We run PLC courses at customers' sites and build our own course rigs. I need a new one: a bench-top overhead travelling crane with a bridge, a trolley and a hoist, run by a PLC and an operator screen, that trainees program to sort coloured blocks. It should read as a real factory crane, including how people get up to it, because most trainees work under one. We'd make about 40 a year.

It needs at least 20 block places, all within the crane's reach, a rated load of 150 g, and at least 300 mm of lift so the back row can see it. Corner to corner should take under 90 seconds. Trainee code will be wrong, so bad code mustn't wreck anything. The emergency stop has to end all motion without dropping the block, and only a deliberate restart may bring it back. Supply is 220 V, 50 Hz single phase through a normal IEC lead, with about 50 W to spend. It's used indoors, in dry rooms. It goes through a 900 x 2000 mm door standing up, fits a 1350 mm long bay, and weighs no more than 60 kg. It also has to take the IEC 61010-1 push, a fifth of its weight at the top, without going over.

Our trainers repair these on site with hand tools, so wear parts should come from a catalogue. A small machine-building shop will make it. They have no welder, and there's money for one set of hard tooling at most. Aim for €2,500 in materials and bought parts.

## Design

**What the brief comes down to**

The load is small: 150 g is 1.5 N. The hard parts are people and repeatability. Trainee code will drive every axis into its end, someone will lean on the rig, and the hook must find the same places all day. The 900 mm door limits the depth, and the push test sets the feet.

**A store that the hook can cover**

I lay out 24 places, six columns 95 mm apart and four rows 110 mm apart. A block is 68 x 31 x 46 mm. It hangs on one cord and can turn, so I check the worst case: its diagonal is 75 mm, and two turned neighbours still clear by 20 mm. The places span 475 x 330 mm. The bridge travels 514 mm and the trolley 368 mm, so the outermost places lie at least 9 mm inside the hard stops.

For the grip, a vacuum cup would need a pump and a hose. A 24 V holding magnet needs only two thin cores, which a braided cord can carry. The 25 mm magnet holds 10 N against the 1.5 N load. Each block gets a 50 x 25 x 6 mm steel plate, which gives about 12 mm of room either way along the block.

**A bolted gantry on a light bench**

With no welder, the frame is slotted aluminium profile, sawn and screwed. Six 30 x 30 posts, 440 mm tall, carry two 20 x 40 runway beams 780 mm long and 510 mm apart. I considered round guide rods for the bridge. A 12 mm steel rod over 780 mm sags 0.8 mm under half of the 36 N bridge, and the frame would still need its beams. So the wheels run on the beams, as on a factory crane.

The bench top is 25 mm MDF, about 18 kg at 750 kg/m³. A strip glued under the front makes a 43 mm edge. A solid 43 mm board would add 13 kg and break the 60 kg limit.

The top of the panel is 1707 mm above the floor. On a bench 800 mm deep I estimate the centre of mass 60 mm behind the middle, and the rear rim of rigid 100 mm feet is 410 mm behind it. The rig would tip at (410 − 60)/1707 = 20.5 % of its weight, and with the trolley at the rear an error of 4 mm in the centre of mass would fail it. So the bench is 840 mm deep, and its rear feet stand 40 mm further back. From this bench's middle the centre of mass is 50 mm back and the rim 430 mm, which gives (430 − 50)/1707 = 22.3 %. Feet of 50 mm would give 20.8 %, again a thin margin.

A ladder of eleven rungs leads to a platform at the right end of the runways. A cab hangs under the bridge and guards the drive gear from below.

**A bridge that cannot skew**

The wheelbase is 178 mm and the span 510 mm, so driving one side alone would twist the bridge. One 24 V gear motor turns a 6 mm cross shaft through 20 and 36 teeth, with a driven wheel on each runway. At 6.5 N per wheel the longer end of the shaft winds up by about 0.04 mm at the rim.

Each wheel has two rubber tyres and a middle rib in the beam's top slot. The rear ribs are 5.6 mm wide in a 6.2 mm slot and guide. The front ribs are 4 mm and float, which takes up tolerance in the span.

The driven tyres carry 17 N and grip with about 13 N, against 3 N needed. The motor's 0.5 N m could give 0.5 x 1.8/0.015 = 60 N, so the tyres slip first. The trolley works the same way on two 490 mm girders: 3.5 N of grip against 1 N needed.

**Finding a place despite slip**

An encoder on a drive that may slip would lose its place. Instead a fork light barrier on the bridge and one on the trolley count fixed tabs, one for each column or row. The tabs stand on the lip of the cable trough, so they cost only a cut outline. The drives slow to 15 and 17 mm/s before they stop, to keep the hook's sway small.

**A hoist that holds by itself**

A worm gear motor turns a 20 mm drum. At the cord's 10.6 mm radius, 0.25 N m gives 24 N against 3 N of hook and load. The worm holds without power, so there is no separate brake. The full travel is 348 mm, or 5.2 turns, which fits in one layer. A slip ring feeds the cord's cores. The cord would wear its brass guide eye, which is made to order, so a catalogue ceramic eyelet is glued into each end of it.

The rising hook weight works the top limit. A nut on the drum's own thread works the bottom one, 10 mm below the landing height. The magnet's limp sling takes up those 10 mm, so the main cord stays taut.

**When the code is wrong**

Servo drives on three axes would take too much of the €2,500, so the motors are brushed and six relays reverse them. Each coil returns through its own limit switch. A limit therefore stops that direction whatever the program does. Except at the hoist's bottom end, which has no hard stop, the switch opens 1.5 mm before one. Series resistors limit the stalled motors.

The stop button stands in a box on the bench top beside the screen, 65 mm from the front edge. On the panel it would be about 720 mm away, which is a long reach. It drops a master relay that feeds all motors. The PLC and the magnet stay live, so the stop itself does not release the block. Only the green button pulls the relay in again.

**Mains and moving cables**

Mains runs from a fused inlet at the rear of the bench to a 30 mA breaker and a 24 V supply on the panel. A clear flame-retardant guard covers the supply's terminals. Only 24 V reaches the bridge and the trolley. Two energy chains lead to the bridge and the trolley, and fixed runs are clipped to the frame.

**Making 40 a year**

Profiles are sawn, drilled and tapped. Most sheet parts are laser-cut 5052, bent where needed. Forks, stops and trolley plates are milled 6061. Wheels are turned stainless 303 and gears are hobbed brass. The cab, the inlet box and the stop button's box are printed. At 24 a rig, the blocks reach 960 a year, so they get the one mould, with 2 mm ABS walls and 1° of draft. Motors, bearings, switches, tyres, PLC, screen and supply are catalogue parts.

**Assembly and service**

The bench comes first, then posts, runways and ladder. Bridge and trolley are built aside and lowered on, and they lift off again for repair. The panel is wired on a table and screwed on as a unit. Its cables enter through a fixed gland plate, so the rear cover is a lid on four nuts. Nearly everything comes apart with hex keys and spanners.

**Check against the brief**

The model after this text still lacks the changes called for below. All of them must be in it before release.

- **Places and reach:** met, 24 places, all inside the limits.
- **Load:** met, 150 g on every axis. Hold with the magnet off centre is to be tested.
- **Lift:** met with the present magnet, 336 mm from landing to the top limit. The new one's extra height comes off this, so it may be at most 36 mm taller.
- **Cycle:** four hoist moves at 28 mm/s take 48 s, the bridge 13 s and the trolley 8 s. That is about 70 s plus slow approaches, to be tested.
- **Bad code:** met at the ends of travel by the wired limits. A load driven low into other blocks pulls the cord sideways with 13 N at most before the tyres slip, and the cord bears 400 N. Code that sets a block down on another can slacken the hoist cord by about 20 mm, so its winding is to be tested.
- **Stop and restart:** met for the drives and the restart. The load still sways by roughly 10 mm after a stop at full speed. Is that sway acceptable to you? Holding the block is missed if faulty code switches the magnet off during a stop, or if the mains fails. A permanent magnet that current releases, fed through the master relay, must replace it and hold in both cases. It must bear its releasing current without a break, since faulty code may leave it on; its pull, current, height and weight have to be worked out.
- **Supply:** 220 V through an IEC inlet, met. PLC, screen, magnet and three stalled motors draw 1.35 A x 24 V = 32 W. Coils, lamp and supply losses come on top, so 50 W is to be measured.
- **Door and bay:** met, 1210 mm long over the feet, 860 mm deep over the feet, and 1707 mm high.
- **Mass:** the parts add up to about 52 kg, against 60 kg. That is to be weighed.
- **Push:** 22.3 % against 20 %, or about 22.0 % with the 1.2 kg of trolley and load at the rear. The centre of mass may then lie 33 mm further back than I estimate. The legs have no stretchers, so it is to be tested.
- **Site repair:** met for tyres, bearings, motors, switches and the guide eye's eyelets. Not yet met for the cord and the slip ring: the ring's rotor is glued into the drum where the cord ends, so a fixing that hand tools can undo must replace the glue. Missed for the gears, the limit nut and the relay board, which are made to order, so spares must be kept. Stock module 1 gears and plug-in relays must replace them, with the gears' bores, and the room for gears and relays, worked out anew. Is a spare enough for the limit nut?
- **Likeness and shop limits:** met, with ladder, platform and cab, no welds and one mould.
- **Dry rooms:** met. The rig is open and not sealed against water, so it must stay in them.
- **Cost:** not costed, so the parts list must be priced against the €2,500 before release. Stock profile, brushed motors on relays and a single mould serve it.

Other weak spots: the magnet has no spare width across a block. Nothing senses colour, so the program must be told the starting layout. Is that enough for your sorting exercises? If not, a colour sensor must be added. With all 24 blocks down there is no free place, so an exercise starts with some taken out.

design.py (build123d, millimetres) builds the pieces and their assembly, and ends with product, the parts list, where each made piece names the folder of its shop programs. Its other words: bodies: what moves as one, the first standing still; joins: how the copies of a body hold; joints: a tree, each at 0 in the pose drawn; holds_by: the pair that keeps a setting, or hand, or load; lifts_off: kept on by its weight, or free to be pulled out; stops: copies that meet at the end of a range; couples: gears, screws, belts and cables; followers: pushed along until they touch; cables: drawn only; order: each copy with the way it comes from, and how far; show: about six seconds of the product at work; yearly: how many are made in a year; spec: the ratings, loads, sizes and flows of such a product; drives: what moves each axis; tools: tool points with their payload. Part 1 of 5:

FILE: design.py
"""Bench-top overhead travelling crane trainer: bridge, trolley and hoist on three 24 V gear motors, run by a PLC."""

import math
from collections import defaultdict, namedtuple
from functools import cache

from build123d import *


# ---------------------------------------------------------------- profiles
Slot = namedtuple("Slot", "mouth lip wide wall deep")
SLOT_6 = Slot(6.2, 1.6, 11, 3.5, 6.1)  # T-slot 6, for hammer nuts of profile 20
SLOT_8 = Slot(8.2, 2.1, 16.5, 5, 9)  # T-slot 8, for hammer nuts of profile 30
Section = namedtuple("Section", "w h corner slot along_w along_h bores voids")
GRID, CORE_5, CORE_8, CORE_10 = 20, 4.2, 6.8, 8.5
HALF = GRID / 2
LEG, LEG_SLOT, POST = 50, 12.5, 30
CORNERS = [(-1, -1), (1, -1), (1, 1), (-1, 1)]
BEAM_VOID = [(8.2, 3), (6, 3), (2.9, 6.1), (-2.9, 6.1), (-6, 3), (-8.2, 3)]
LEG_VOID = [(23.2, 5.3), (20.7, 5.3), (17.5, 8.5), (9.8, 8.5), (7, 5.7)]
LEG_VOID = LEG_VOID + [(x, -y) for x, y in reversed(LEG_VOID)]
PROFILE_2020 = Section(GRID, GRID, 1.5, SLOT_6, [0], [0], [(0, 0, CORE_5)], [])
PROFILE_2040 = Section(GRID, 2 * GRID, 1.5, SLOT_6, [0], [-HALF, HALF], [(0, -HALF, CORE_5), (0, HALF, CORE_5)],
                       [(BEAM_VOID + [(-x, -y) for x, y in BEAM_VOID], 0)])
PROFILE_3030 = Section(POST, POST, 2, SLOT_8, [0], [0], [(0, 0, CORE_8)] + [(11.6 * i, 11.6 * j, 3.4) for i, j in CORNERS], [])
PROFILE_5050 = Section(LEG, LEG, 2, SLOT_6, [-LEG_SLOT, LEG_SLOT], [-LEG_SLOT, LEG_SLOT],
                       [(0, 0, CORE_10)] + [(r * i, r * j, d) for r, d in ((LEG_SLOT, 5), (21.5, 3.6)) for i, j in CORNERS],
                       [(LEG_VOID, a) for a in (0, 90, 180, 270)])
CLEAR = {2: 2.4, 3: 3.4, 4: 4.5, 5: 5.5, 8: 9}  # clearance holes, ISO 273 medium
SINK_5, UNDER_HEAD = 9, 12  # counterbore for an M5 cap screw, and the metal left under its head
LEG_SINK, LEG_UNDER_HEAD = 10.5, 9.5  # a washer's seat, on the solid metal between a leg's bore and its slot
END_TAP = {5: 16, 8: 26, 10: 44}  # thread depth in the cores
STRIP_T, STRIP_LAP, STRIP_BARB = 0.9, 0.7, 0.35
STRIP_GRIP = 0.1  # each leg springs so far against its lip, so that a standing strip can't slide down
CAP_T, PEG_D, PEG_L = 2, CORE_5 + 0.04, 5  # an end cap's pegs are pressed into the cores
PEG_WAIST = 1.2  # a second peg is a blade across the pitch, which takes up the scatter between the cores
BRACKET, BRACKET_T, BRACKET_HOLE = 30, 3, 19
CLIP_BASE, CLIP_BORE = (16, 12, 1.5), 6.6  # cable clips
CLIP_Z = CLIP_BASE[2] + CLIP_BORE / 2

# ---------------------------------------------------------------- bench
BENCH_L, BENCH_W, BENCH_H, TOP_T = 1200, 840, 780, 25
BENCH_Y = 20  # the bench's middle: it reaches further back than forward, so that its rear feet stand well behind the panel's weight
EDGE_W, EDGE_T, EDGE_R = 14, 18, 6  # a strip under the board makes up the thick front edge
UNDER_TOP = BENCH_H - TOP_T
LEG_X, LEG_Y, FOOT_H, FOOT_SET = 555, 380, 24, 8  # the feet, screwed out by so much
FOOT_D, FOOT_T = 100, 2.5  # rigid feet, on whose rims the bench bears a fifth of its weight at the top of the panel
LEG_L = UNDER_TOP - FOOT_H - FOOT_SET
LONG_RAIL_L, SIDE_RAIL_L = 2 * LEG_X - LEG, 2 * LEG_Y - LEG
RAIL_X, RAIL_Y = LEG_X + LEG_SLOT, LEG_Y + LEG_SLOT
TOP_SCREW_X, TOP_SINK, TOP_PILOT, TOP_PILOT_DEEP = (-480, -240, 240, 480), 10, 3.3, 19
SCREEN_AT, SCREEN_L, SCREEN_W, SCREEN_T = (103, -304), 210, 140, 5
SCREEN_CUT, SCREEN_CUT_R, SCREEN_GLASS, SCREEN_FIX = (198, 128), 6, (154, 86), 80  # cut-out and clamp screws
CLAMP_L, CLAMP_W, CLAMP_PULL = 230, 20, 1  # the screws spring the bar in by so much, 30 N each
SCREEN_DEEP = TOP_T - CLAMP_PULL
INLET_AT, INLET_BOX, INLET_WALL, INLET_FIX, INLET_Z = (-445, 416), (60, 46, 62), 2, (23, 12), 40  # wall and fixings
INLET_CUT, INLET_HOLE, INLET_GLAND_Y, INLET_GLAND_Z = (27.5, 32), 4, -9, 14  # cut-out of an IEC 60320 C14 inlet
BOND_HOLE, BOND_X = (-455, 399), -425  # way and place of the bench frame's earth wire
STOP_BOX_AT, STOP_BOX, STOP_BOX_WALL, STOP_BOX_ROOF = (262, -335), (70, 70, 60), 3, 4  # the stop button's box, beside the screen
STOP_BOX_FIX, STOP_BOX_WAY = 27, (27, 6)  # its screws, and its cable's hole in the bench top: so far behind its middle, and so wide
STOP_HOLE, STOP_DISC_D = 22.3, 56  # 22 mm push-button hole, IEC 60947-5-1
SHEET, PLATE_T, BEND_R, SHEET_R = 1.5, 2, 1.5, 3
EDGE_BREAK = 0.2  # cut edges that a hand meets are broken by so much, or tumbled; they are drawn square

# ---------------------------------------------------------------- frame
FRAME_X, POST_PITCH, POST_L = -12, 335, 440
FRONT_Y, REAR_Y, RUNWAY_L = -185, 325, 780
MID_Y, CROSS_L = (FRONT_Y + REAR_Y) / 2, REAR_Y - FRONT_Y - GRID
POST_TOP = BENCH_H + POST_L
RUNWAY_Z = POST_TOP + 2 * GRID
CROSS_X = RUNWAY_L / 2 - HALF
POST_X = [FRAME_X + k * POST_PITCH for k in (-1, 0, 1)]
POSTS = [(x, y) for y in (FRONT_Y, REAR_Y) for x in POST_X]
SCREEN_HOLE, SCREEN_HOLE_D = (POST_X[2], 352), 12  # way for the screen's cable
STORE_L, STORE_W, STORE_T, STORE_R = 730, 490, 0.8, 3
COLUMNS, ROWS = [-260 + 95 * k for k in range(6)], [-112 + 110 * k for k in range(4)]
BLOCK_L, BLOCK_W, BLOCK_H, BLOCK_WALL, BLOCK_R, BLOCK_DRAFT = 68, 31, 46, 2, 2.5, 1
BLOCK_ARCH, BLOCK_ARCH_H, BLOCK_ARCH_LEAN = 50, 5, 15
BLOCK_FILLET, POCKET_WALL = BLOCK_WALL / 2, 1.5  # the round in all inside corners, and the wall round the plate
GUTTER_W, GUTTER_DEEP = 2, 0.5  # runs round the plate's seat, so that the plate's edge clears the round
STEEL_L, STEEL_W, STEEL_R = 50, 25, 3  # the plate in a block's top, which the magnet takes
STEEL_T, STEEL_PLAY, STEEL_SUNK = 6, 0.3, 5.5  # the magnet needs steel over 5 thick, proud of the plastic
STOP_L, STOP_H, STOP_TOE, STOP_CROWN, STOP_SCREW, STOP_FLOOR = 21, 24, 5, 8, 9, 5
BUFFER_T, BUFFER_STUD, BUFFER_OUT, BUFFER_Z = 3, 10, 6, 12.5  # screwed in or out to suit its switch, and locked by a nut
SWITCH_PITCH, SWITCH_T, SWITCH_LEVER = 9.5, 6.4, 32  # subminiature switch with a long lever: holes, case, lever
SWITCH_HINGE, SWITCH_LIFT, SWITCH_SWING = (-8.6, 7.6), 12.5, 10.5
SWITCH_TRIP, OVERTRAVEL = 10.5, 1.5  # the lever's tip above the holes where the contact opens, and the way left from there to a hard stop
SWITCH_STOP = SWITCH_TRIP - OVERTRAVEL
STOP_SWITCH = (BUFFER_OUT - SWITCH_STOP, 13)
M2_DEEP = 6

# ---------------------------------------------------------------- ladder
LADDER_LEAN, LADDER_FOOT_Y, RUNG_L, RUNG_FIRST, RUNG_PITCH, RUNGS, TIED_RUNG = 20, -165, 80, 41, 46, 11, 5
LEAN = math.radians(LADDER_LEAN)
LADDER_SINK, SOCKET, SOCKET_R = 4, (21, 24), 2  # the stringers stand in sockets in the bench top
STRINGER_L = (RUNWAY_Z - BENCH_H + LADDER_SINK) / math.cos(LEAN)
STRINGER_X = [FRAME_X + RUNWAY_L / 2 + HALF + k * (RUNG_L + GRID) for k in (0, 1)]
SOCKETS = [(x, LADDER_FOOT_Y - LADDER_SINK / 2 * math.tan(LEAN)) for x in STRINGER_X]
RUNG_AT = [RUNG_FIRST + k * RUNG_PITCH for k in range(RUNGS)]
LADDER_FIX_Z = POST_TOP + HALF
LADDER_FIX_Y = LADDER_FOOT_Y + (LADDER_FIX_Z - BENCH_H) * math.tan(LEAN)
PLATFORM_Z = RUNWAY_Z - HALF
PLATFORM_Y = LADDER_FOOT_Y + (PLATFORM_Z - BENCH_H) * math.tan(LEAN) + HALF / math.cos(LEAN)
PLATFORM_L = REAR_Y + HALF - PLATFORM_Y
JOIST_Y, PLATFORM_FIX_Y = (35, REAR_Y), (80, 280)
JOIST_PITCH = JOIST_Y[1] - JOIST_Y[0]
DECK = (RUNG_L - 1, JOIST_PITCH + GRID)

# ---------------------------------------------------------------- control panel
PANEL_L, WINDOW_H, UPRIGHT_L, SPACER_T, SPACER_HOLE = 750, 250, 485, 8, 6.5
UPRIGHT_X, PANEL_RAIL_L = PANEL_L / 2 - GRID, PANEL_L - 4 * GRID
UPRIGHT_Y = REAR_Y + GRID + SPACER_T
UPRIGHT_BARE = 3 * GRID  # the uprights' strips begin above the ends of the bridge's axles, which pass in front of them
PANEL_Z = POST_TOP + UPRIGHT_L - 2 * GRID - WINDOW_H / 2
FACE_Y = UPRIGHT_Y + HALF
FACE_L, FACE_H = PANEL_RAIL_L + 2 * GRID, WINDOW_H + 2 * GRID
FACE_FIX = [(i * 300, j * (WINDOW_H / 2 + HALF)) for i, j in CORNERS]
COVER_L, COVER_H, COVER_D = 660, 236, 57.5
COVER_FIX = [(i * (UPRIGHT_X - HALF), j * 90) for i, j in CORNERS]
# places on the face, right and up from its middle
BREAKER_AT, BREAKER_NOSE = (-291, 23), (36, 45)  # two modules, DIN 43880
METERS, METER_BEZEL, METER_CUT = [(-178, 24), (-212, -33), (-144, -33)], (67.5, 40), (62, 34)
START_AT, START_HOLE, START_STROKE = (-33, -64), 16.3, 2  # the green light is the start button too
EARTH_AT = (312, -106)
PLC_AT, PLC_SIZE, PLC_FIX = (9, -8), (130, 90, 62), [(-60, 40), (60, -40)]  # fixing holes
SUPPLY_AT, SUPPLY_SIZE, SUPPLY_FIX = (207, 0), (159, 97, 30), [(i * 58.5, j * 38.5) for i, j in CORNERS]  # fixing holes
GROMMETS, GROMMET_HOLE = [(30, 50), (30, -66), (305, -31), (305, 7)], 12
GUARD_X, GUARD_W, GUARD_H, GUARD_T, GUARD_FOOT = (265, 317), 103, 33, 2, 14  # clear guard over the supply's mains terminals
GUARD_FIX = [(x, side * 59) for x in (275, 303) for side in (-1, 1)]
COVER_EARTH, MAINS_LANE, MAINS_CLIPS = (-150, -95), (319, 102), range(-220, 281, 100)
CLINCH_HOLE, STANDOFF_HOLE, STANDOFF_L, STUD_HOLE, STUD_L = 5.4, 4.2, 10, 4, 8
Rail = namedtuple("Rail", "at length fix")  # top-hat rail 35 x 7.5, EN 60715
TERMINAL_RAIL, BREAKER_RAIL, RAIL_SPACER = Rail((-14, -8), 190, 40), Rail(BREAKER_AT, 66, 26), 50
BOARD_AT, BOARD_L, BOARD_W, BOARD_T = (186, 0), 200, 100, 1.6
BOARD_FIX = [(i * (BOARD_L / 2 - 5), j * (BOARD_W / 2 - 5)) for i in (-1, 0, 1) for j in (-1, 1)]
FUSE_AT, FUSE_HOLE = (92, 20), 2.7  # the fuse holder's peg
BOARD_PLUGS = {"supply": (78, 42), "stop": (50, 42), "limits": (-26, 42), "inputs": (-34, -42), "outputs": (30, -42)}
GLAND_X, GLAND_DEEP, GLAND_HOLE = (-255, 120, 160, 200), 28, 12.5
EARTH_STUDS = {"frame": (-295, -1), "mains": (-215, 1), "cover": (-180, 1)}  # on the gland plate: place, and up or down

# ---------------------------------------------------------------- bridge: x from its middle, z from the top of the runways
BRIDGE_X = -180
GIRDER_X, TRUCK_L, TRUCK_Z = 50, 130, 24
GIRDER_TOP = TRUCK_Z + GRID
SHAFT_D, FLAT_DEEP, FLAT_L = 6, 0.5, 6  # flats
BEARING_D, BEARING_W, FLANGE_D, FLANGE_T, SHOULDER_D = 13, 5, 15, 1, 8  # flanged ball bearing F686ZZ
SEAT_D, JOURNAL_D, END_PLAY = BEARING_D - 0.01, SHAFT_D - 0.02, 0.1  # the shafts slip through
FLANGE_SINK, RETAINER = 16, (4, 9, 0.7)  # counterbore for a flange; groove, outside and thickness of a DIN 6799 ring
WHEEL_D, RIB_H, RIB_W, WHEEL_W = 30, 2, 5.6, 14  # the rib runs in the runway's slot
FREE_RIB_W = 4  # the front wheels float, which takes up the tolerance of the span
TYRE, TYRE_Z, TREAD_CLEAR, TYRE_SAG = 2, 5, 0.5, 0.3  # two rubber rings grip for each wheel, and its load flattens them
FORK_W, FORK_GAP, FORK_WEB, FORK_AXLE = 28, 18, 6, 24
FORK_L = FORK_AXLE + WHEEL_D / 2 + RIB_H
WHEEL_X, WHEEL_Z = TRUCK_L / 2 + FORK_AXLE, WHEEL_D / 2
IDLER_L = FORK_W + 5
CROSS_SHAFT_L = REAR_Y - FRONT_Y + IDLER_L
MODULE, BACKLASH, GEAR_FACE, GEAR_HUB, HUB_D, HUB_SCREW = 1, 0.1, 6, 7, 14, 4
PINION_TEETH, WHEEL_TEETH, TROLLEY_TEETH = 20, 36, 30
DRIVE_Y, DRIVE_T, DRIVE_RIGHT = 35, 10, 109
DRIVE_Z = WHEEL_Z + MODULE * (PINION_TEETH + WHEEL_TEETH) / 2
SPUR_D, SPUR_OFF, SPUR_RING, SPUR_BOSS, SPUR_SEAT = 37, 7, 31, 12, 12.3  # 37 mm gearbox: M3 holes on a 31 mm circle
SPUR_FIX = [(SPUR_RING / 2 * math.cos(math.radians(a)), SPUR_RING / 2 * math.sin(math.radians(a))) for a in (30, 150, 210, 330)]
DRIVE_TOP, DRIVE_SINK, DRIVE_TAP = DRIVE_Z + SPUR_OFF + 16, (6, 3), 10
GEAR_Y = DRIVE_Y + DRIVE_T + FLANGE_T + END_PLAY
CAB_X, CAB_Y, CAB_H, CAB_WALL, CAB_LUG, CAB_FIX = (60, 110), (20, 66), 68, 2, 4, (30, 56)  # wall, lug and gussets
Trough = namedtuple("Trough", "length screws flags lane")  # lane: from the beam's side to the chain's middle
TROUGH_WEB, TROUGH_LIP, TROUGH_LIFT, FLAG = 37, 12, 1, (4, 8)  # the flags stand free on the outer lip
TROUGH_WAY_X, TROUGH_WAY = 52, (42, 12)  # the cable's way up through the floor
CHAIN_W, CHAIN_H, CHAIN_R = 14, 10, 18  # energy chain, and the least radius that its links allow
CHAIN_END, CHAIN_FLOOR, CHAIN_FIX, CHAIN_X = 26, 2, (7, 14), -4  # its end pieces, and the fixed one's mouth
CHAIN_CLEAR, LANE_TO_LIP = 2.5, 16  # from the rear idler's axle to the chain's side, and from its middle to the lip's outside
RUNWAY_LANE, GIRDER_LANE = IDLER_L / 2 - HALF + CHAIN_CLEAR + CHAIN_W / 2, 12
SENSOR_FIX, SENSOR_HOLE_Y, SENSOR_PLATE, SENSOR_MID, SENSOR_CLEAR = 9.5, 17, 3, 7, 2  # fork light barrier: holes, plate, middle of the slot
Arm = namedtuple("Arm", "wide up screw screw_x screw_z trough lane junction_y chain_up")  # trough: where the one that it serves lies, out and up
BRIDGE_ARM = Arm(44, 40, 5, 12, 30, (0, TROUGH_LIFT - TRUCK_Z - GRID), RUNWAY_LANE, RUNWAY_LANE + 15, True)
JUNCTION, JUNCTION_FIX = (32, 14, 12), 12

# ---------------------------------------------------------------- trolley: y from the cord, z from the top of the runways
TROLLEY_Y = 25
ROLLER_D = 20
AXLE_Y, AXLE_Z, AXLE_L = (-36, 52), GIRDER_TOP + ROLLER_D / 2, 2 * GIRDER_X + WHEEL_W
CHEEK_X, CHEEK_T, CHEEK_Z, CHEEK_CUT = 33, 5, (40, 100), 16  # outline
CHEEK_Y = (AXLE_Y[0] - ROLLER_D / 2 - RIB_H, AXLE_Y[1] + ROLLER_D / 2 + RIB_H)
TRAVEL_MOTOR = (AXLE_Y[0] + 0.8 * MODULE * TROLLEY_TEETH, AXLE_Z + 0.6 * MODULE * TROLLEY_TEETH)
PLANET_D, PLANET_BOSS, PLANET_RING = 28, 16, 22  # 28 mm planetary gearbox: four M3 holes on a 22 mm circle
PLANET_FIX = [(i * PLANET_RING / 2 / math.sqrt(2), j * PLANET_RING / 2 / math.sqrt(2)) for i, j in CORNERS]
CORD_D, DRUM_D, DRUM_W, DRUM_FLANGE, DRUM_CHEEK, DRUM_BORE = 1.2, 20, 14, 28, 2, 11  # the cord's two cores feed the magnet
DRUM_HUB, DRUM_WAY = 12, 3.5  # the cores' way through the journal takes the slip ring's rotor
SPINDLE_D, SPINDLE_PITCH, SPINDLE_X, SPINDLE_RELIEF = 14, 1.5, (12, 25), 11.6  # the drum's thread for the limit nut
SLIP_D, SLIP_L, SLIP_FLANGE, SLIP_FIX = 12.5, 15, (22, 1.5), 8.75  # capsule slip ring
DRUM_AT = ((DRUM_D + CORD_D) / 2, 84)
WORM_FIX, WORM_BOSS = [(x, y) for x in (-25, 8) for y in (-9, 9)], 10  # 46 x 32 worm gearbox: four M3 holes, 33 x 18
BASE_Y, BASE_T, BASE_FIX, BASE_TAP = (-6, 44), 8, (6, 36), 9
BASE_Z = CHEEK_Z[0] + BASE_T / 2
EYE_D, EYE_PITCH, EYE_BORE, EYE_L, EYE_RELIEF = 8, 1, 4.05, 19, (6.4, 2)  # screwed in or out to suit the top limit, and locked by a nut
EYE_COLLAR = (10, 2)  # stops the hook weight before it crushes the top limit
EYELET_BORE, EYELET_D, EYELET_FLANGE, EYELET_L = 2, 4, (6, 1), 4  # ceramic, one in each end of the eye
EYELET_SINK = (6.2, 1.2)  # the lower one is sunk, so that the hook weight strikes only brass
TOP_SWITCH_X, BOTTOM_SWITCH = 21, (-3, 32)
NUT_W, NUT_T, NUT_CLEAR, TRIP_Z, TRIP_SCREW = 22, 6, 0.3, 52, 16  # the limit nut, its foot's play over the base, and its trip screw
ARM_Y, ARM_Z = 21, 55
TROLLEY_ARM = Arm(36, 16, 3, 10, 9, (GIRDER_X + HALF - CHEEK_X - CHEEK_T, TRUCK_Z - GRID + TROUGH_LIFT - ARM_Z), GIRDER_LANE, 46, False)

# ---------------------------------------------------------------- hook
HOOK_Z = 1138
HOOK_WIRE, HOOK_SHANK, HOOK_KNEE, HOOK_ANGLE, HOOK_BOWL, HOOK_TIP, HOOK_THREAD, HOOK_IN = 4, 28, 6, 40, 9, 8, 12, 8
HOOK_A = math.radians(HOOK_ANGLE)
HOOK_BACK = (HOOK_BOWL * math.cos(HOOK_A) - HOOK_KNEE * (1 - math.cos(HOOK_A))) / math.sin(HOOK_A)
HOOK_DROP = HOOK_SHANK + (HOOK_KNEE + HOOK_BOWL) * math.sin(HOOK_A) + HOOK_BACK * math.cos(HOOK_A)
HOOK_TOP = HOOK_Z + HOOK_WIRE / 2 + HOOK_BOWL + HOOK_DROP
WEIGHT_D, WEIGHT_H, WEIGHT_TAP, WEIGHT_KNOT, WEIGHT_HOLE, WEIGHT_TAIL = 24, 22, 10, 16, 1.5, 12
WEIGHT_TOP = HOOK_TOP - HOOK_IN + WEIGHT_H
RING_BORE, RING_WIRE, RING_SHANK, RING_IN = 6, 2.5, 7, 4
MAGNET_D, MAGNET_H, MAGNET_TAP = 25, 11, 5
FOIL_T = 0.2  # the magnet comes with a foil on its face, so that remanence holds no block
LOAD_TOP = 1077
MAGNET_Z = LOAD_TOP - STEEL_SUNK + STEEL_T + FOIL_T
CARRIED = (1, 1)  # column and row of the block on the magnet

# ---------------------------------------------------------------- travel
BRIDGE_REACH = RUNWAY_L / 2 - STOP_L - BUFFER_OUT - TRUCK_L / 2 - FORK_L
BRIDGE_RANGE = [FRAME_X + side * BRIDGE_REACH - BRIDGE_X for side in (-1, 1)]
STOP_FACE_Y = (FRONT_Y + STOP_SCREW, REAR_Y - STOP_SCREW)
TROLLEY_RANGE = [STOP_FACE_Y[0] + BUFFER_OUT - CHEEK_Y[0] - TROLLEY_Y, STOP_FACE_Y[1] - BUFFER_OUT - CHEEK_Y[1] - TROLLEY_Y]
# A block is picked and put at one height. The bottom limit opens a little below it: the limp sling takes that up, and the hook stays hanging.
LANDING, SLING_SLACK = LOAD_TOP - BLOCK_H - BENCH_H - STORE_T, 10
HOIST_RANGE = [WEIGHT_TOP - (RUNWAY_Z + BASE_Z - SWITCH_STOP), LANDING + SLING_SLACK]
PAY_OUT = math.radians(DRUM_AT[0])  # mm of cord a degree
NUT_TRAVEL = [end / PAY_OUT / 360 * SPINDLE_PITCH for end in HOIST_RANGE]
RUNWAY_TROUGH = Trough(640, (-280, 280), [x - FRAME_X for x in COLUMNS], RUNWAY_LANE)
GIRDER_TROUGH = Trough(440, (-190, 190), [y + ARM_Y - MID_Y for y in ROWS], GIRDER_LANE)

X, Y, Z = Vector(1, 0, 0), Vector(0, 1, 0), Vector(0, 0, 1)
LOW, HIGH = (Align.CENTER, Align.CENTER, Align.MIN), (Align.CENTER, Align.CENTER, Align.MAX)


def at(origin, z=Z, x=None):
    """A place with its own z, and its own x if that matters."""
    return Plane(origin=origin, x_dir=x, z_dir=z).location


# ================================================================ sawn profiles
Bore = namedtuple("Bore", "at out d deep sink sink_deep")
Cut = namedtuple("Cut", "section length tap ends bores bevels", defaults=(0, (), (), (0, 0)))


def through(section, out, across, z, d=CLEAR[5], sink=0, left=UNDER_HEAD):
    """A cross hole from the face that looks along out, counterbored if sink is given."""
    deep = section.w if out.X else section.h
    return Bore(out * deep / 2 + (Y if out.X else X) * across + Z * z, out, d, deep, sink, deep - left if sink else 0)


def bolt(section, out, across, z, left=UNDER_HEAD):
    return through(section, out, across, z, sink=SINK_5, left=left)


def stringer(out):
    holes = [through(PROFILE_2020, out, 0, s, CLEAR[4]) if k == TIED_RUNG else bolt(PROFILE_2020, out, 0, s) for k, s in enumerate(RUNG_AT)]
    return Cut(PROFILE_2020, STRINGER_L, bores=holes, bevels=(LADDER_LEAN, LADDER_LEAN))


def platform_rail(out):
    return Cut(PROFILE_2020, PLATFORM_L, bores=[bolt(PROFILE_2020, out, 0, y - PLATFORM_Y) for y in JOIST_Y], bevels=(-LADDER_LEAN, 0))


def upright(rear):
    rails = [bolt(PROFILE_2040, Y, 0, PANEL_Z - POST_TOP + side * (WINDOW_H / 2 + GRID) + v) for side in (-1, 1) for v in PAIR]
    return Cut(PROFILE_2040, UPRIGHT_L, bores=[bolt(PROFILE_2040, rear, u, GRID + v) for u in PAIR for v in PAIR] + rails)


def top_fixing(z):
    return through(PROFILE_2040, -Y, 0, z, sink=TOP_SINK, left=32)


PAIR = (-HALF, HALF)
CROSS_START = FRONT_Y + HALF
CUTS = {
    "leg": Cut(PROFILE_5050, LEG_L, 10, (0,),
               [through(PROFILE_5050, out, -LEG_SLOT, LEG_L - GRID + v, sink=LEG_SINK, left=LEG_UNDER_HEAD) for out in (-X, -Y) for v in PAIR]),
    "long_rail": Cut(PROFILE_2040, LONG_RAIL_L, 5, (0, 1), [top_fixing(LONG_RAIL_L / 2 + x) for x in TOP_SCREW_X]),
    "side_rail": Cut(PROFILE_2040, SIDE_RAIL_L, 5, (0, 1), [top_fixing(SIDE_RAIL_L / 2)]),
    "post": Cut(PROFILE_3030, POST_L, 8, (0,)),
    "runway": Cut(PROFILE_2040, RUNWAY_L, bores=[bolt(PROFILE_2040, X, v, RUNWAY_L / 2 + side * CROSS_X) for side in (-1, 1) for v in PAIR]),
    "left_cross_beam": Cut(PROFILE_2040, CROSS_L, 5, (0, 1)),
    "right_cross_beam": Cut(PROFILE_2040, CROSS_L, 5, (0, 1),
                            [bolt(PROFILE_2040, X, v, y - CROSS_START, UNDER_HEAD - 1)
                             for v, y in [(-HALF, LADDER_FIX_Y), *((HALF, y) for y in PLATFORM_FIX_Y)]]),
    "left_upright": upright(X),
    "right_upright": upright(-X),
    "panel_rail": Cut(PROFILE_2040, PANEL_RAIL_L, 5, (0, 1)),
    "left_stringer": stringer(-X),
    "right_stringer": stringer(X),
    "rung": Cut(PROFILE_2020, RUNG_L, 5, (0, 1)),
    "tied_rung": Cut(PROFILE_2020, RUNG_L),
    "left_platform_rail": platform_rail(-X),
    "right_platform_rail": platform_rail(X),
    "left_girder": Cut(PROFILE_2040, CROSS_L, 5, (0, 1)),
    "right_girder": Cut(PROFILE_2040, CROSS_L, 5, (0, 1), [bolt(PROFILE_2040, X, v, DRIVE_Y + DRIVE_T / 2 - CROSS_START) for v in PAIR]),
    "end_truck": Cut(PROFILE_2040, TRUCK_L, 5, (0, 1), [bolt(PROFILE_2040, X, v, TRUCK_L / 2 + side * GIRDER_X) for side in (-1, 1) for v in PAIR]),
}
STRIPS = {"front_runway_strip": (SLOT_6, RUNWAY_L), "rear_runway_strip": (SLOT_6, RUNWAY_L - 2 * (GRID + 1)), "cross_strip": (SLOT_6, CROSS_L),
          "upright_strip": (SLOT_6, UPRIGHT_L - UPRIGHT_BARE),
          "panel_strip": (SLOT_6, PANEL_RAIL_L), "rung_strip": (SLOT_6, RUNG_L), "post_strip": (SLOT_8, POST_L)}


def profile_face(section):
    s = section.slot
    side = [(s.mouth / 2, 0), (s.mouth / 2, -s.lip), (s.wide / 2, -s.lip), (s.wide / 2, -s.wall), (s.wide / 2 - s.deep + s.wall, -s.deep)]
    groove = [(-x, y) for x, y in side] + side[::-1]
    mouths = [Rot(0, 0, turn) * Pos(u, (section.w if turn % 180 else section.h) / 2) for turn in (0, 90, 180, 270)
              for u in (section.along_h if turn % 180 else section.along_w)]
    with BuildSketch() as face:
        RectangleRounded(section.w, section.h, section.corner)
        with Locations(*mouths):
            Polygon(*groove, align=None, mode=Mode.SUBTRACT)
        for x, y, d in section.bores:
            with Locations((x, y)):
                Circle(d / 2, mode=Mode.SUBTRACT)
        for outline, turn in section.voids:
            Polygon(*sorted_round(outline), align=None, rotation=turn, mode=Mode.SUBTRACT)
    return face.sketch


def sorted_round(outline):
    """The outline, counter-clockwise."""
    area = sum(a[0] * b[1] - b[0] * a[1] for a, b in zip(outline, outline[1:] + outline[:1]))
    return outline if area > 0 else outline[::-1]


def end_taps(cut):
    """Mouth and outward direction of each tapped core."""
    cores = [(x, y) for x, y, d in cut.section.bores if d in (CORE_5, CORE_8, CORE_10)]
    return [(Vector(x, y, end * cut.length), Z if end else -Z) for end in cut.ends for x, y in cores]


def profile(name):
    cut = CUTS[name]
    face, spare = profile_face(cut.section), GRID if any(cut.bevels) else 0
    with BuildPart() as part:
        extrude(Pos(0, 0, -spare) * face, amount=cut.length + 2 * spare, dir=Z)
        if spare:
            for z, bevel, keep in zip((0, cut.length), cut.bevels, (Keep.TOP, Keep.BOTTOM)):
                split(bisect_by=Plane((0, 0, z), z_dir=(0, -math.tan(math.radians(bevel)), 1)), keep=keep)
        for mouth, out in end_taps(cut):
            with Locations(at(mouth, out)):
                Cylinder(cut.tap / 2, END_TAP[cut.tap], align=HIGH, mode=Mode.SUBTRACT)
        for bore in cut.bores:
            with Locations(at(bore.at, bore.out)):
                Cylinder(bore.d / 2, bore.deep, align=HIGH, mode=Mode.SUBTRACT)
                if bore.sink:
                    Cylinder(bore.sink / 2, bore.sink_deep, align=HIGH, mode=Mode.SUBTRACT)
    return part.part


def strip_outline(slot):
    """A cap with two barbed legs that snap under the slot's lips."""
    leg, catch = slot.mouth / 2 - 0.05, -slot.lip - 0.05
    side = [(slot.mouth / 2 + STRIP_LAP - 0.4, STRIP_T), (slot.mouth / 2 + STRIP_LAP, STRIP_T - 0.4), (slot.mouth / 2 + STRIP_LAP, 0), (leg, 0),
            (slot.mouth / 2 + STRIP_GRIP, catch), (slot.mouth / 2 + STRIP_BARB, catch),
            (leg - 0.3, catch - 1.2), (leg - STRIP_T, catch - 1.2), (leg - STRIP_T, 0)]
    return sorted_round(side + [(-x, y) for x, y in reversed(side)])


def strip(name):
    slot, length = STRIPS[name]
    with BuildPart() as part:
        with BuildSketch():
            Polygon(*strip_outline(slot), align=None)
        extrude(amount=length)
    return part.part


@cache
def make_leg():
    return profile("leg")


@cache
def make_long_rail():
    return profile("long_rail")


@cache
def make_side_rail():
    return profile("side_rail")


@cache
def make_post():
    return profile("post")


@cache
def make_runway():
    return profile("runway")


@cache
def make_left_cross_beam():
    return profile("left_cross_beam")


@cache
def make_right_cross_beam():
    return profile("right_cross_beam")


@cache
def make_left_upright():
    return profile("left_upright")


@cache
def make_right_upright():
    return profile("right_upright")


@cache
def make_panel_rail():
    return profile("panel_rail")


@cache
def make_left_stringer():
    return profile("left_stringer")


@cache
def make_right_stringer():
    return profile("right_stringer")


@cache
def make_rung():
    return profile("rung")


@cache
def make_tied_rung():
    return profile("tied_rung")


@cache
def make_left_platform_rail():
    return profile("left_platform_rail")


@cache
def make_right_platform_rail():
    return profile("right_platform_rail")


@cache
def make_left_girder():
    return profile("left_girder")


@cache
def make_right_girder():
    return profile("right_girder")


@cache
def make_end_truck():
    return profile("end_truck")


@cache
def make_front_runway_strip():
    return strip("front_runway_strip")


@cache
def make_rear_runway_strip():
    return strip("rear_runway_strip")


@cache
def make_cross_strip():
    return strip("cross_strip")


@cache
def make_upright_strip():
    return strip("upright_strip")


@cache
def make_panel_strip():
    return strip("panel_strip")


@cache
def make_rung_strip():
    return strip("rung_strip")


@cache
def make_post_strip():
    return strip("post_strip")


# ================================================================ bench
TOP_HOLES = [(x, y, CLEAR[8]) for x, y in POSTS] + [(*SCREEN_HOLE, SCREEN_HOLE_D),
        (*BOND_HOLE, INLET_HOLE), (STOP_BOX_AT[0], STOP_BOX_AT[1] + STOP_BOX_WAY[0], STOP_BOX_WAY[1])] + [
        (STOP_BOX_AT[0] + side * STOP_BOX_FIX, STOP_BOX_AT[1], INLET_HOLE) for side in (-1, 1)] + [(INLET_AT[0] + side * INLET_FIX[0], INLET_AT[1] + INLET_FIX[1], INLET_HOLE) for side in (-1, 1)]
TOP_PILOTS = [(x, BENCH_Y + side * RAIL_Y) for side in (-1, 1) for x in TOP_SCREW_X] + [(side * RAIL_X, BENCH_Y) for side in (-1, 1)]


@cache
def make_bench_top():
    with BuildPart() as top:
        with Locations((0, BENCH_Y)):
            Box(BENCH_L, BENCH_W, TOP_T, align=LOW)
        fillet(top.edges().filter_by(Axis.X).group_by(Axis.Z)[-1].sort_by(Axis.Y)[0], EDGE_R)
        with BuildSketch():
            with Locations(SCREEN_AT):
                RectangleRounded(*SCREEN_CUT, SCREEN_CUT_R)
            for x, y, d in TOP_HOLES:
                with Locations((x, y)):
                    Circle(d / 2)
        extrude(amount=TOP_T, mode=Mode.SUBTRACT)
        with Locations(*TOP_PILOTS):
            Cylinder(TOP_PILOT / 2, TOP_PILOT_DEEP, align=LOW, mode=Mode.SUBTRACT)
        with BuildSketch(Plane.XY.offset(TOP_T)):
            with Locations(*SOCKETS):
                RectangleRounded(*SOCKET, SOCKET_R)
        extrude(amount=-LADDER_SINK, mode=Mode.SUBTRACT)
    return top.part


@cache
def make_edge_strip():
    with BuildPart() as edge:
        Box(BENCH_L, EDGE_W, EDGE_T, align=HIGH)
        fillet(edge.edges().filter_by(Axis.X).group_by(Axis.Z)[0].sort_by(Axis.Y)[0], EDGE_R)
    return edge.part


@cache
def make_store_plate():
    with BuildPart() as plate:
        with BuildSketch() as outline:
            Rectangle(STORE_L, STORE_W, align=(Align.CENTER, Align.MIN))
            with GridLocations(POST_PITCH, 0, 3, 1):
                Rectangle(POST + 1, POST + 1, mode=Mode.SUBTRACT)
            fillet(outline.vertices().group_by(Axis.X)[0] + outline.vertices().group_by(Axis.X)[-1], STORE_R)
        extrude(amount=STORE_T)
    return plate.part


@cache
def make_screen_clamp():
    with BuildPart() as clamp:
        with BuildSketch():
            RectangleRounded(CLAMP_L, CLAMP_W, SHEET_R)
            with GridLocations(2 * SCREEN_FIX, 0, 2, 1):
                Circle(CLEAR[4] / 2, mode=Mode.SUBTRACT)
        extrude(amount=PLATE_T)
    return clamp.part


@cache
def make_inlet_box():
    w, d, h = INLET_BOX
    bosses = [(side * INLET_FIX[0], INLET_FIX[1]) for side in (-1, 1)]
    with BuildPart() as box:
        with BuildSketch():
            RectangleRounded(w, d, 4)
        extrude(amount=h)
        chamfer(box.edges().group_by(Axis.Z)[-1], 1)
        with BuildSketch():
            RectangleRounded(w - 2 * INLET_WALL, d - 2 * INLET_WALL, 4 - INLET_WALL)
            with Locations(*[(x * 1.06, y) for x, y in bosses]):
                Rectangle(12, 9, mode=Mode.SUBTRACT)
        extrude(amount=h - INLET_WALL, mode=Mode.SUBTRACT)
        with Locations(*bosses):
            Cylinder(1.45, 14, align=LOW, mode=Mode.SUBTRACT)
        with BuildSketch(Plane.XZ.offset(d / 2)):  # sunk field in the front
            with Locations((0, h / 2)):
                RectangleRounded(w - 16, h - 16, 2)
        extrude(amount=-0.6, mode=Mode.SUBTRACT)
        with Locations((0, d / 2, INLET_Z)):
            Box(INLET_CUT[0], 3 * INLET_WALL, INLET_CUT[1], mode=Mode.SUBTRACT)
        with Locations(at((w / 2, INLET_GLAND_Y, INLET_GLAND_Z), X)):
            Cylinder(GLAND_HOLE / 2, 2 * INLET_WALL, align=HIGH, mode=Mode.SUBTRACT)
    return box.part


@cache
def make_stop_box():
    """Open below, where it stands on the bench top."""
    w, d, h = STOP_BOX
    bosses = [(side * STOP_BOX_FIX, 0) for side in (-1, 1)]
    with BuildPart() as box:
        with BuildSketch():
            RectangleRounded(w, d, 6)
        extrude(amount=h)
        chamfer(box.edges().group_by(Axis.Z)[-1], 1)
        with BuildSketch():
            RectangleRounded(w - 2 * STOP_BOX_WALL, d - 2 * STOP_BOX_WALL, 6 - STOP_BOX_WALL)
            with Locations(*bosses):
                Rectangle(12, 12, mode=Mode.SUBTRACT)
        extrude(amount=h - STOP_BOX_ROOF, mode=Mode.SUBTRACT)
        with Locations(*bosses):
            Cylinder(1.45, 14, align=LOW, mode=Mode.SUBTRACT)
        with Locations((0, 0, h)):
            Cylinder(STOP_HOLE / 2, 2 * STOP_BOX_ROOF, align=HIGH, mode=Mode.SUBTRACT)
    return box.part


POCKET_W, POCKET_L, POCKET_Z = STEEL_W + STEEL_PLAY, STEEL_L + STEEL_PLAY, BLOCK_H - STEEL_SUNK - GUTTER_DEEP


def block_pocket(more=0):
    """The pocket for the steel plate, or the outside of a wall so thick round it."""
    with BuildPart() as pocket:
        with BuildSketch(Plane.XY.offset(POCKET_Z - more)):
            RectangleRounded(POCKET_W + 2 * more, POCKET_L + 2 * more, STEEL_R + more)
        extrude(amount=BLOCK_H - POCKET_Z + more, taper=-BLOCK_DRAFT)
        fillet(pocket.edges().group_by(Axis.Z)[0], BLOCK_FILLET + more)
    return pocket.part


def block_outside():
    pocket = block_pocket()
    with BuildPart() as outside:
        with BuildSketch():
            RectangleRounded(BLOCK_W, BLOCK_L, BLOCK_R + 1)
        extrude(amount=BLOCK_H, taper=BLOCK_DRAFT)
        add(pocket, mode=Mode.SUBTRACT)
        with BuildSketch(Plane.XY.offset(POCKET_Z)):  # the plate's seat
            RectangleRounded(POCKET_W - 2 * GUTTER_W, POCKET_L - 2 * GUTTER_W, STEEL_R)
        extrude(amount=GUTTER_DEEP, taper=60)
    return outside.part


def block_arch():
    """The way through a block, between its feet."""
    with BuildPart() as arch:
        with BuildSketch(Plane.YZ):
            Trapezoid(BLOCK_ARCH, BLOCK_ARCH_H, 90 - BLOCK_ARCH_LEAN, align=(Align.CENTER, Align.MIN))
        extrude(amount=BLOCK_L, both=True)
    return arch.part


def block_room():
    """The hollow under a block, with the arches between its feet."""
    under_plate, arch = block_pocket(POCKET_WALL), block_arch()
    with BuildPart() as room:
        with BuildSketch():
            RectangleRounded(BLOCK_W - 2 * BLOCK_WALL, BLOCK_L - 2 * BLOCK_WALL, 2 * BLOCK_FILLET)
        extrude(amount=BLOCK_H - BLOCK_WALL, taper=BLOCK_DRAFT)
        add(under_plate, mode=Mode.SUBTRACT)
        flanks = room.faces().filter_by(GeomType.PLANE).sort_by(Axis.X)
        roof = room.edges().group_by(Axis.Z)[-1]
        shoulders = [edge for flank in (flanks[0], flanks[-1]) for edge in flank.edges() if edge.center().Z > BLOCK_H / 2 and edge not in roof]
        fillet(roof + shoulders, BLOCK_FILLET)
        add(arch)
    return room.part


@cache
def make_block():
    outside, room = block_outside(), block_room()
    with BuildPart() as block:
        add(outside)
        add(room, mode=Mode.SUBTRACT)
    return block.part


@cache
def make_block_plate():
    with BuildPart() as plate:
        with BuildSketch():
            RectangleRounded(STEEL_W, STEEL_L, STEEL_R)
        extrude(amount=STEEL_T)
    return plate.part


# ================================================================ frame and panel
STOP_OUTLINE = [(0, 0), (0, STOP_H), (-STOP_CROWN, STOP_H), (-STOP_L, STOP_TOE), (-STOP_L, 0)]
STOP_TAPS = [(STOP_SWITCH[0], STOP_SWITCH[1] + side * SWITCH_PITCH / 2) for side in (-1, 1)]


@cache
def make_end_stop():
    with BuildPart() as stop:
        with BuildSketch(Plane.XZ):
            Polygon(*STOP_OUTLINE, align=None)
        extrude(amount=HALF, both=True)
        with Locations((-STOP_SCREW, 0, STOP_H)):
            CounterBoreHole(CLEAR[5] / 2, SINK_5 / 2, STOP_H - STOP_FLOOR, STOP_H)
        with Locations(*[at((x, side * HALF, z), Y * side) for x, z in STOP_TAPS for side in (-1, 1)]):
            Cylinder(1, M2_DEEP, align=HIGH, mode=Mode.SUBTRACT)  # M2, for a limit switch on either side
        with Locations(at((0, 0, BUFFER_Z), X)):
            Cylinder(2, STOP_SCREW, align=HIGH, mode=Mode.SUBTRACT)  # M4 for the buffer
    return stop.part


@cache
def make_deck():
    with BuildPart() as deck:
        with BuildSketch():
            RectangleRounded(*DECK, SHEET_R)
            with GridLocations(0, JOIST_PITCH, 1, 2):
                Circle(CLEAR[5] / 2, mode=Mode.SUBTRACT)
        extrude(amount=PLATE_T)
    return deck.part


@cache
def make_upright_spacer():
    with BuildPart() as spacer:  # keeps the uprights clear of the rear truck
        with BuildSketch():
            RectangleRounded(2 * GRID, 2 * GRID, SHEET_R)
            with GridLocations(GRID, GRID, 2, 2):
                Circle(SPACER_HOLE / 2, mode=Mode.SUBTRACT)
        extrude(amount=SPACER_T)
    return spacer.part


def spots(centre, offsets):
    return [(centre[0] + x, centre[1] + y) for x, y in offsets]


def rail_holes(rail):
    return spots(rail.at, [(-rail.fix, 0), (rail.fix, 0)])


FACE_NUTS, STANDOFFS = spots(PLC_AT, PLC_FIX) + GUARD_FIX, spots(BOARD_AT, BOARD_FIX)
FACE_STUDS = COVER_FIX + rail_holes(TERMINAL_RAIL) + rail_holes(BREAKER_RAIL)  # their heads lie flush in the front
FACE_HOLES = [(CLEAR[5], FACE_FIX), (START_HOLE, [START_AT]), (CLEAR[4], [EARTH_AT]), (GROMMET_HOLE, GROMMETS),
              (CLINCH_HOLE, FACE_NUTS), (STUD_HOLE, FACE_STUDS), (STANDOFF_HOLE, STANDOFFS), (CLEAR[3], spots(SUPPLY_AT, SUPPLY_FIX))]
FACE_WINDOWS = [(METER_CUT, METERS), ((BREAKER_NOSE[0] + 1, BREAKER_NOSE[1] + 1), [BREAKER_AT])]


@cache
def make_panel_face():
    with BuildPart() as face:
        with BuildSketch():
            RectangleRounded(FACE_L, FACE_H, SHEET_R)
            for d, centres in FACE_HOLES:
                with Locations(*centres):
                    Circle(d / 2, mode=Mode.SUBTRACT)
            for size, centres in FACE_WINDOWS:
                with Locations(*centres):
                    Rectangle(*size, mode=Mode.SUBTRACT)
        extrude(amount=-PLATE_T)
    return face.part


def band(plane, line, wide, thick=SHEET, inside=BEND_R):
    """Sheet along a middle line of square corners, with a bend at each."""
    pts = [Vector(*p) for p in line]
    normals = [(b - a).normalized().rotate(Axis.Z, 90) * thick / 2 for a, b in zip(pts, pts[1:])]
    shifts = [normals[0], *(a + b for a, b in zip(normals, normals[1:])), normals[-1]]
    left, right = [p + s for p, s in zip(pts, shifts)], [p - s for p, s in zip(pts, shifts)]
    with BuildPart() as sheet:
        with BuildSketch(plane) as section:
            Polygon(*sorted_round([(p.X, p.Y) for p in left + right[::-1]]), align=None)
            for k in range(1, len(pts) - 1):
                inner, outer = (left[k], right[k]) if normals[k - 1].cross(normals[k]).Z > 0 else (right[k], left[k])
                for corner, radius in ((inner, inside), (outer, inside + thick)):
                    fillet(section.vertices().sort_by_distance(corner)[0], radius)
        extrude(amount=wide / 2, both=True)
    return sheet.part


BEND_OUT, GUARD_BEND = BEND_R + SHEET, 2 * GUARD_T
GUARD_END_Z = 0.5


@cache
def make_mains_guard():
    """A hat with an end flap, screwed over the supply's terminals and their wires at four corners"""
    (left, right), m = GUARD_X, GUARD_T / 2
    y, z, foot = GUARD_W / 2 - m, GUARD_H - m, GUARD_W / 2 + GUARD_FOOT
    hat = band(Plane.YZ.offset((left + right - GUARD_BEND) / 2), [(-foot, m), (-y, m), (-y, z), (y, z), (y, m), (foot, m)],
               right - left - GUARD_BEND, GUARD_T, GUARD_T)
    flap = band(Plane.XZ, [(left, z), (right - m, z), (right - m, GUARD_END_Z)], GUARD_W - 2 * GUARD_BEND, GUARD_T, GUARD_T)
    with BuildPart() as guard:
        add(hat)
        add(flap)
        with Locations(*GUARD_FIX):
            Cylinder(CLEAR[4] / 2, GUARD_T, align=LOW, mode=Mode.SUBTRACT)
    return guard.part


@cache
def make_rear_cover():
    """A lid that carries nothing, open below for the gland plate; its back lies on z = 0 and its rim faces the panel"""
    m, x, y = SHEET / 2, COVER_L / 2 - SHEET / 2, COVER_H / 2 - SHEET / 2
    sides = band(Plane.XZ, [(-FACE_L / 2, COVER_D - m), (-x, COVER_D - m), (-x, m), (x, m), (x, COVER_D - m), (FACE_L / 2, COVER_D - m)],
                 COVER_H - 2 * BEND_OUT)
    roof = band(Plane.YZ, [(-COVER_H / 2, m), (y, m), (y, COVER_D)], COVER_L - 2 * BEND_OUT)
    with BuildPart() as cover:
        add(sides)
        add(roof)
        with Locations(COVER_EARTH):
            Cylinder(STUD_HOLE / 2, SHEET, align=LOW, mode=Mode.SUBTRACT)
        with Locations(*[(x, y, COVER_D) for x, y in COVER_FIX]):
            Cylinder(CLEAR[4] / 2, SHEET, align=HIGH, mode=Mode.SUBTRACT)
    return cover.part


GLAND_PLATE = (COVER_L - 4, COVER_D - 2, (FACE_H - COVER_H) / 2)  # length, depth, and the leg that the face's lower screws hold
GLAND_PLATE_HOLES = [(x, GLAND_HOLE) for x in GLAND_X] + [(x, STUD_HOLE) for x, side in EARTH_STUDS.values()]
GLAND_PLATE_FIX = [(x, y + COVER_H / 2) for x, y in FACE_FIX if y < 0]


@cache
def make_gland_plate():
    """The floor of the electrics' box, which stays on the face with all cables when the cover is off"""
    m, (length, deep, leg) = SHEET / 2, GLAND_PLATE
    section = band(Plane.YZ, [(m, -leg), (m, m), (deep, m)], length)
    with BuildPart() as plate:
        add(section)
        for x, d in GLAND_PLATE_HOLES:
            with Locations((x, GLAND_DEEP)):
                Cylinder(d / 2, SHEET, align=LOW, mode=Mode.SUBTRACT)
        with Locations(*[at((x, 0, z), Y) for x, z in GLAND_PLATE_FIX]):
            Cylinder(CLEAR[5] / 2, SHEET, align=LOW, mode=Mode.SUBTRACT)
    return plate.part


@cache
def make_relay_board():
    with BuildPart() as board:
        with BuildSketch():
            Rectangle(BOARD_L, BOARD_W)
            with Locations(*BOARD_FIX):
                Circle(1.6, mode=Mode.SUBTRACT)
            with Locations(FUSE_AT):
                Circle(FUSE_HOLE / 2, mode=Mode.SUBTRACT)
        extrude(amount=BOARD_T)
    return board.part


TROUGH_SCREW_Z = HALF - TROUGH_LIFT


def trough(size):
    """Carries the energy chain; the tabs on its lip are the flags that the position sensor counts"""
    m, wide = SHEET / 2, size.lane + LANE_TO_LIP
    section = band(Plane.YZ, [(m, TROUGH_WEB), (m, m), (wide - m, m), (wide - m, TROUGH_LIP)], size.length)
    with BuildPart() as part:
        add(section)
        with Locations(*[(x, wide - m, TROUGH_LIP) for x in size.flags]):
            Box(FLAG[0], SHEET, FLAG[1], align=LOW)
        with Locations(*[at((x, 0, TROUGH_SCREW_Z), Y) for x in size.screws]):
            Cylinder(CLEAR[5] / 2, SHEET, align=LOW, mode=Mode.SUBTRACT)
        with BuildSketch():
            with Locations((TROUGH_WAY_X, size.lane)):
                SlotOverall(*TROUGH_WAY)
            with Locations(*[(CHAIN_X + x, size.lane) for x in CHAIN_FIX]):
                Circle(CLEAR[3] / 2)
        extrude(amount=SHEET, mode=Mode.SUBTRACT)
    return part.part


@cache
def make_runway_trough():
    return trough(RUNWAY_TROUGH)


@cache
def make_girder_trough():
    return trough(GIRDER_TROUGH)


ArmPlan = namedtuple("ArmPlan", "reach down sensor_z chain_y holes")


def arm_plan(size):
    """An arm's sizes that follow from its trough: the sensor straddles the lip, and the chain's end lies over its lane."""
    out, up = size.trough
    sensor_z, chain_y = up + TROUGH_LIP + SENSOR_CLEAR, out + size.lane
    holes = [(side * JUNCTION_FIX, size.junction_y) for side in (-1, 1)] + [(x - size.wide / 2, chain_y) for x in CHAIN_FIX]
    return ArmPlan(chain_y + LANE_TO_LIP + SENSOR_MID + SHEET / 2, 5 - sensor_z - SENSOR_HOLE_Y, sensor_z, chain_y, holes)


def arm(size):
    """Takes the moving end of an energy chain, and holds the position sensor astride the flags"""
    m, plan = SHEET / 2, arm_plan(size)
    section = band(Plane.YZ, [(m, size.up), (m, m), (plan.reach - m, m), (plan.reach - m, -plan.down)], size.wide)
    with BuildPart() as part:
        add(section)
        with Locations(*[at((side * size.screw_x, 0, size.screw_z), Y) for side in (-1, 1)]):
            Cylinder(CLEAR[size.screw] / 2, SHEET, align=LOW, mode=Mode.SUBTRACT)
        with Locations(*plan.holes):
            Cylinder(CLEAR[3] / 2, SHEET, align=LOW, mode=Mode.SUBTRACT)
        with Locations(*[at((side * SENSOR_FIX, plan.reach, plan.sensor_z + SENSOR_HOLE_Y), Y) for side in (-1, 1)]):
            Cylinder(CLEAR[3] / 2, SHEET, align=HIGH, mode=Mode.SUBTRACT)
    return part.part

@cache
def make_bridge_arm():
    return arm(BRIDGE_ARM)


@cache
def make_trolley_arm():
    return arm(TROLLEY_ARM)


# ================================================================ bridge
LEAD_IN = 0.3
SINK_HEAD = {3: 6.72, 5: 11.2}  # countersinks for ISO 10642 heads


def seat(d, deep):
    """A reamed bore from z = 0 down, with a lead-in at its mouth."""
    Cylinder(d / 2, deep, align=HIGH, mode=Mode.SUBTRACT)
    Cone(d / 2, d / 2 + LEAD_IN, LEAD_IN, align=HIGH, mode=Mode.SUBTRACT)


@cache
def make_wheel_fork():
    with BuildPart() as fork:
        Box(FORK_L, FORK_W, 2 * GRID, align=(Align.MIN, Align.CENTER, Align.CENTER))
        with Locations((FORK_WEB, 0, 0)):
            Box(FORK_L, FORK_GAP, 2 * GRID, align=(Align.MIN, Align.CENTER, Align.CENTER), mode=Mode.SUBTRACT)
        with Locations(*[at((FORK_WEB, 0, z), X) for z in PAIR]):
            CounterSinkHole(CLEAR[5] / 2, SINK_HEAD[5] / 2, FORK_WEB, 90)
        with Locations(*[at((FORK_AXLE, side * (FORK_W / 2 - FLANGE_T), WHEEL_Z - TRUCK_Z), Y * side) for side in (-1, 1)]):
            Cylinder(FLANGE_SINK / 2, FLANGE_T, align=LOW, mode=Mode.SUBTRACT)  # the bearings go in from outside, and end flush
            seat(SEAT_D, BEARING_W)
    return fork.part


def wheel_outline(d, rib_w, hubs):
    """Radius and z round a wheel whose middle rib runs in a profile's slot; hubs: the shoulders that meet the bearings."""
    r, rib, w, b = d / 2 - TREAD_CLEAR, d / 2 + RIB_H, WHEEL_W / 2, SHAFT_D / 2
    halves = [[(b, w + hub - LEAD_IN), (b + LEAD_IN, w + hub)] + ([(SHOULDER_D / 2, w + hub), (SHOULDER_D / 2, w)] if hub else [])
              + [(r - LEAD_IN, w), (r, w - LEAD_IN), (r, rib_w / 2), (rib - LEAD_IN, rib_w / 2), (rib, rib_w / 2 - LEAD_IN)] for hub in hubs]
    return [(x, -z) for x, z in halves[0]] + halves[1][::-1]


BRIDGE_HUB = FORK_GAP / 2 - END_PLAY - WHEEL_W / 2
TROLLEY_HUB = GIRDER_X - WHEEL_W / 2 - CHEEK_X - CHEEK_T - FLANGE_T - END_PLAY
FRONT_WHEEL, REAR_WHEEL = (wheel_outline(WHEEL_D, rib_w, (BRIDGE_HUB, BRIDGE_HUB)) for rib_w in (FREE_RIB_W, RIB_W))
TROLLEY_WHEEL = wheel_outline(ROLLER_D, RIB_W, (0, TROLLEY_HUB))


def turned(outline):
    with BuildSketch(Plane.XZ) as section:
        Polygon(*sorted_round(outline), align=None)
    return section.sketch


def set_screw_hole(z, reach):
    with Locations(at((0, 0, z), X)):
        Cylinder(1.5, reach, align=LOW, mode=Mode.SUBTRACT)


def wheel(outline):
    section, rib = turned(outline), max(r for r, z in outline)
    with BuildPart() as part:
        revolve(section, Axis.Z)
        with BuildSketch(Plane.XZ):  # grooves for the tyres
            with Locations(*[(rib - RIB_H + TYRE_SAG - TYRE / 2, side * TYRE_Z) for side in (-1, 1)]):
                Rectangle(TYRE, TYRE)
        revolve(axis=Axis.Z, mode=Mode.SUBTRACT)
        set_screw_hole(0, rib)
    return part.part


@cache
def make_front_wheel():
    return wheel(FRONT_WHEEL)


@cache
def make_rear_wheel():
    return wheel(REAR_WHEEL)


@cache
def make_trolley_wheel():
    return wheel(TROLLEY_WHEEL)


TROLLEY_GEAR_X = -CHEEK_X + 0.5
RETAINER_Z, GROOVE_W = FORK_W / 2 + END_PLAY, RETAINER[2] + 0.1
GROOVES = [side * (RETAINER_Z + RETAINER[2] / 2) for side in (-1, 1)]  # a ring on each side of a fork holds axle and bearings
FREE_RETAINER_Z = FORK_W / 2 + 0.5  # the cross shaft's front rings only keep the bearings in: the rear ones locate it
FREE_GROOVES = [side * (FREE_RETAINER_Z + RETAINER[2] / 2) for side in (-1, 1)]
SHAFTS = {"idler_axle": (IDLER_L, [0], GROOVES),
          "cross_shaft": (CROSS_SHAFT_L, [FRONT_Y - MID_Y, GEAR_Y + HUB_SCREW - MID_Y, REAR_Y - MID_Y],
                          [REAR_Y - MID_Y + z for z in GROOVES] + [FRONT_Y - MID_Y + z for z in FREE_GROOVES]),
          "trolley_axle": (AXLE_L, [-GIRDER_X, TROLLEY_GEAR_X + HUB_SCREW, GIRDER_X], [])}


def shaft(name):
    """Ground bar, with a flat for each set screw."""
    length, flats, grooves = SHAFTS[name]
    with BuildPart() as part:
        Cylinder(JOURNAL_D / 2, length)
        chamfer(part.edges().filter_by(GeomType.CIRCLE), LEAD_IN)
        with Locations(*[(SHAFT_D / 2 - FLAT_DEEP, 0, z) for z in flats]):
            Box(SHAFT_D, SHAFT_D, FLAT_L, align=(Align.MIN, Align.CENTER, Align.CENTER), mode=Mode.SUBTRACT)
        for z in grooves:
            with Locations((0, 0, z)):
                Cylinder(SHAFT_D, GROOVE_W, mode=Mode.SUBTRACT)
                Cylinder(RETAINER[0] / 2, GROOVE_W)
    return part.part


@cache
def make_idler_axle():
    return shaft("idler_axle")


@cache
def make_cross_shaft():
    return shaft("cross_shaft")


@cache
def make_trolley_axle():
    return shaft("trolley_axle")


def gear_blank(teeth):
    r, b, end = MODULE * (teeth + 2) / 2, SHAFT_D / 2, GEAR_HUB + GEAR_FACE
    return [(b, LEAD_IN), (b + LEAD_IN, 0), (SHOULDER_D / 2, 0), (SHOULDER_D / 2, 0.5), (HUB_D / 2, 0.5), (HUB_D / 2, GEAR_HUB), (r, GEAR_HUB),
            (r, end), (b + LEAD_IN, end), (b, end - LEAD_IN)]


def gear(teeth):
    """Involute spur gear, 20 degrees, with a hub for a set screw."""
    pressure, pitch = math.radians(20), MODULE * teeth / 2
    base, root, tip = pitch * math.cos(pressure), pitch - 1.25 * MODULE, pitch + MODULE
    involute = lambda a: math.tan(a) - a
    gap = lambda r: (math.pi * MODULE / 2 + BACKLASH) / (2 * pitch) - involute(pressure) + involute(math.acos(min(1, base / r)))
    start = max(base, root)
    radii = [start + (tip + 0.2 - start) * k / 4 for k in range(5)]
    flanks = [[(r * math.cos(gap(r)), side * r * math.sin(gap(r))) for r in radii] for side in (-1, 1)]
    feet = [(root * math.cos(gap(root)), side * root * math.sin(gap(root))) for side in (-1, 1)]
    with BuildSketch() as space:
        with BuildLine():
            for foot, flank in zip(feet, flanks):
                Spline(*flank)
                if base > root:
                    Line(foot, flank[0])
            Line(*feet)
            Line(flanks[0][-1], flanks[1][-1])
        make_face()
    section = turned(gear_blank(teeth))
    with BuildPart() as part:
        revolve(section, Axis.Z)
        with BuildSketch(Plane.XY.offset(GEAR_HUB)):
            with PolarLocations(0, teeth, 180 / teeth):
                add(space.sketch)
        extrude(amount=GEAR_FACE, dir=Z, mode=Mode.SUBTRACT)
        set_screw_hole(HUB_SCREW, HUB_D / 2)
    return part.part


@cache
def make_bridge_pinion():
    return gear(PINION_TEETH)


@cache
def make_bridge_gear():
    return gear(WHEEL_TEETH)
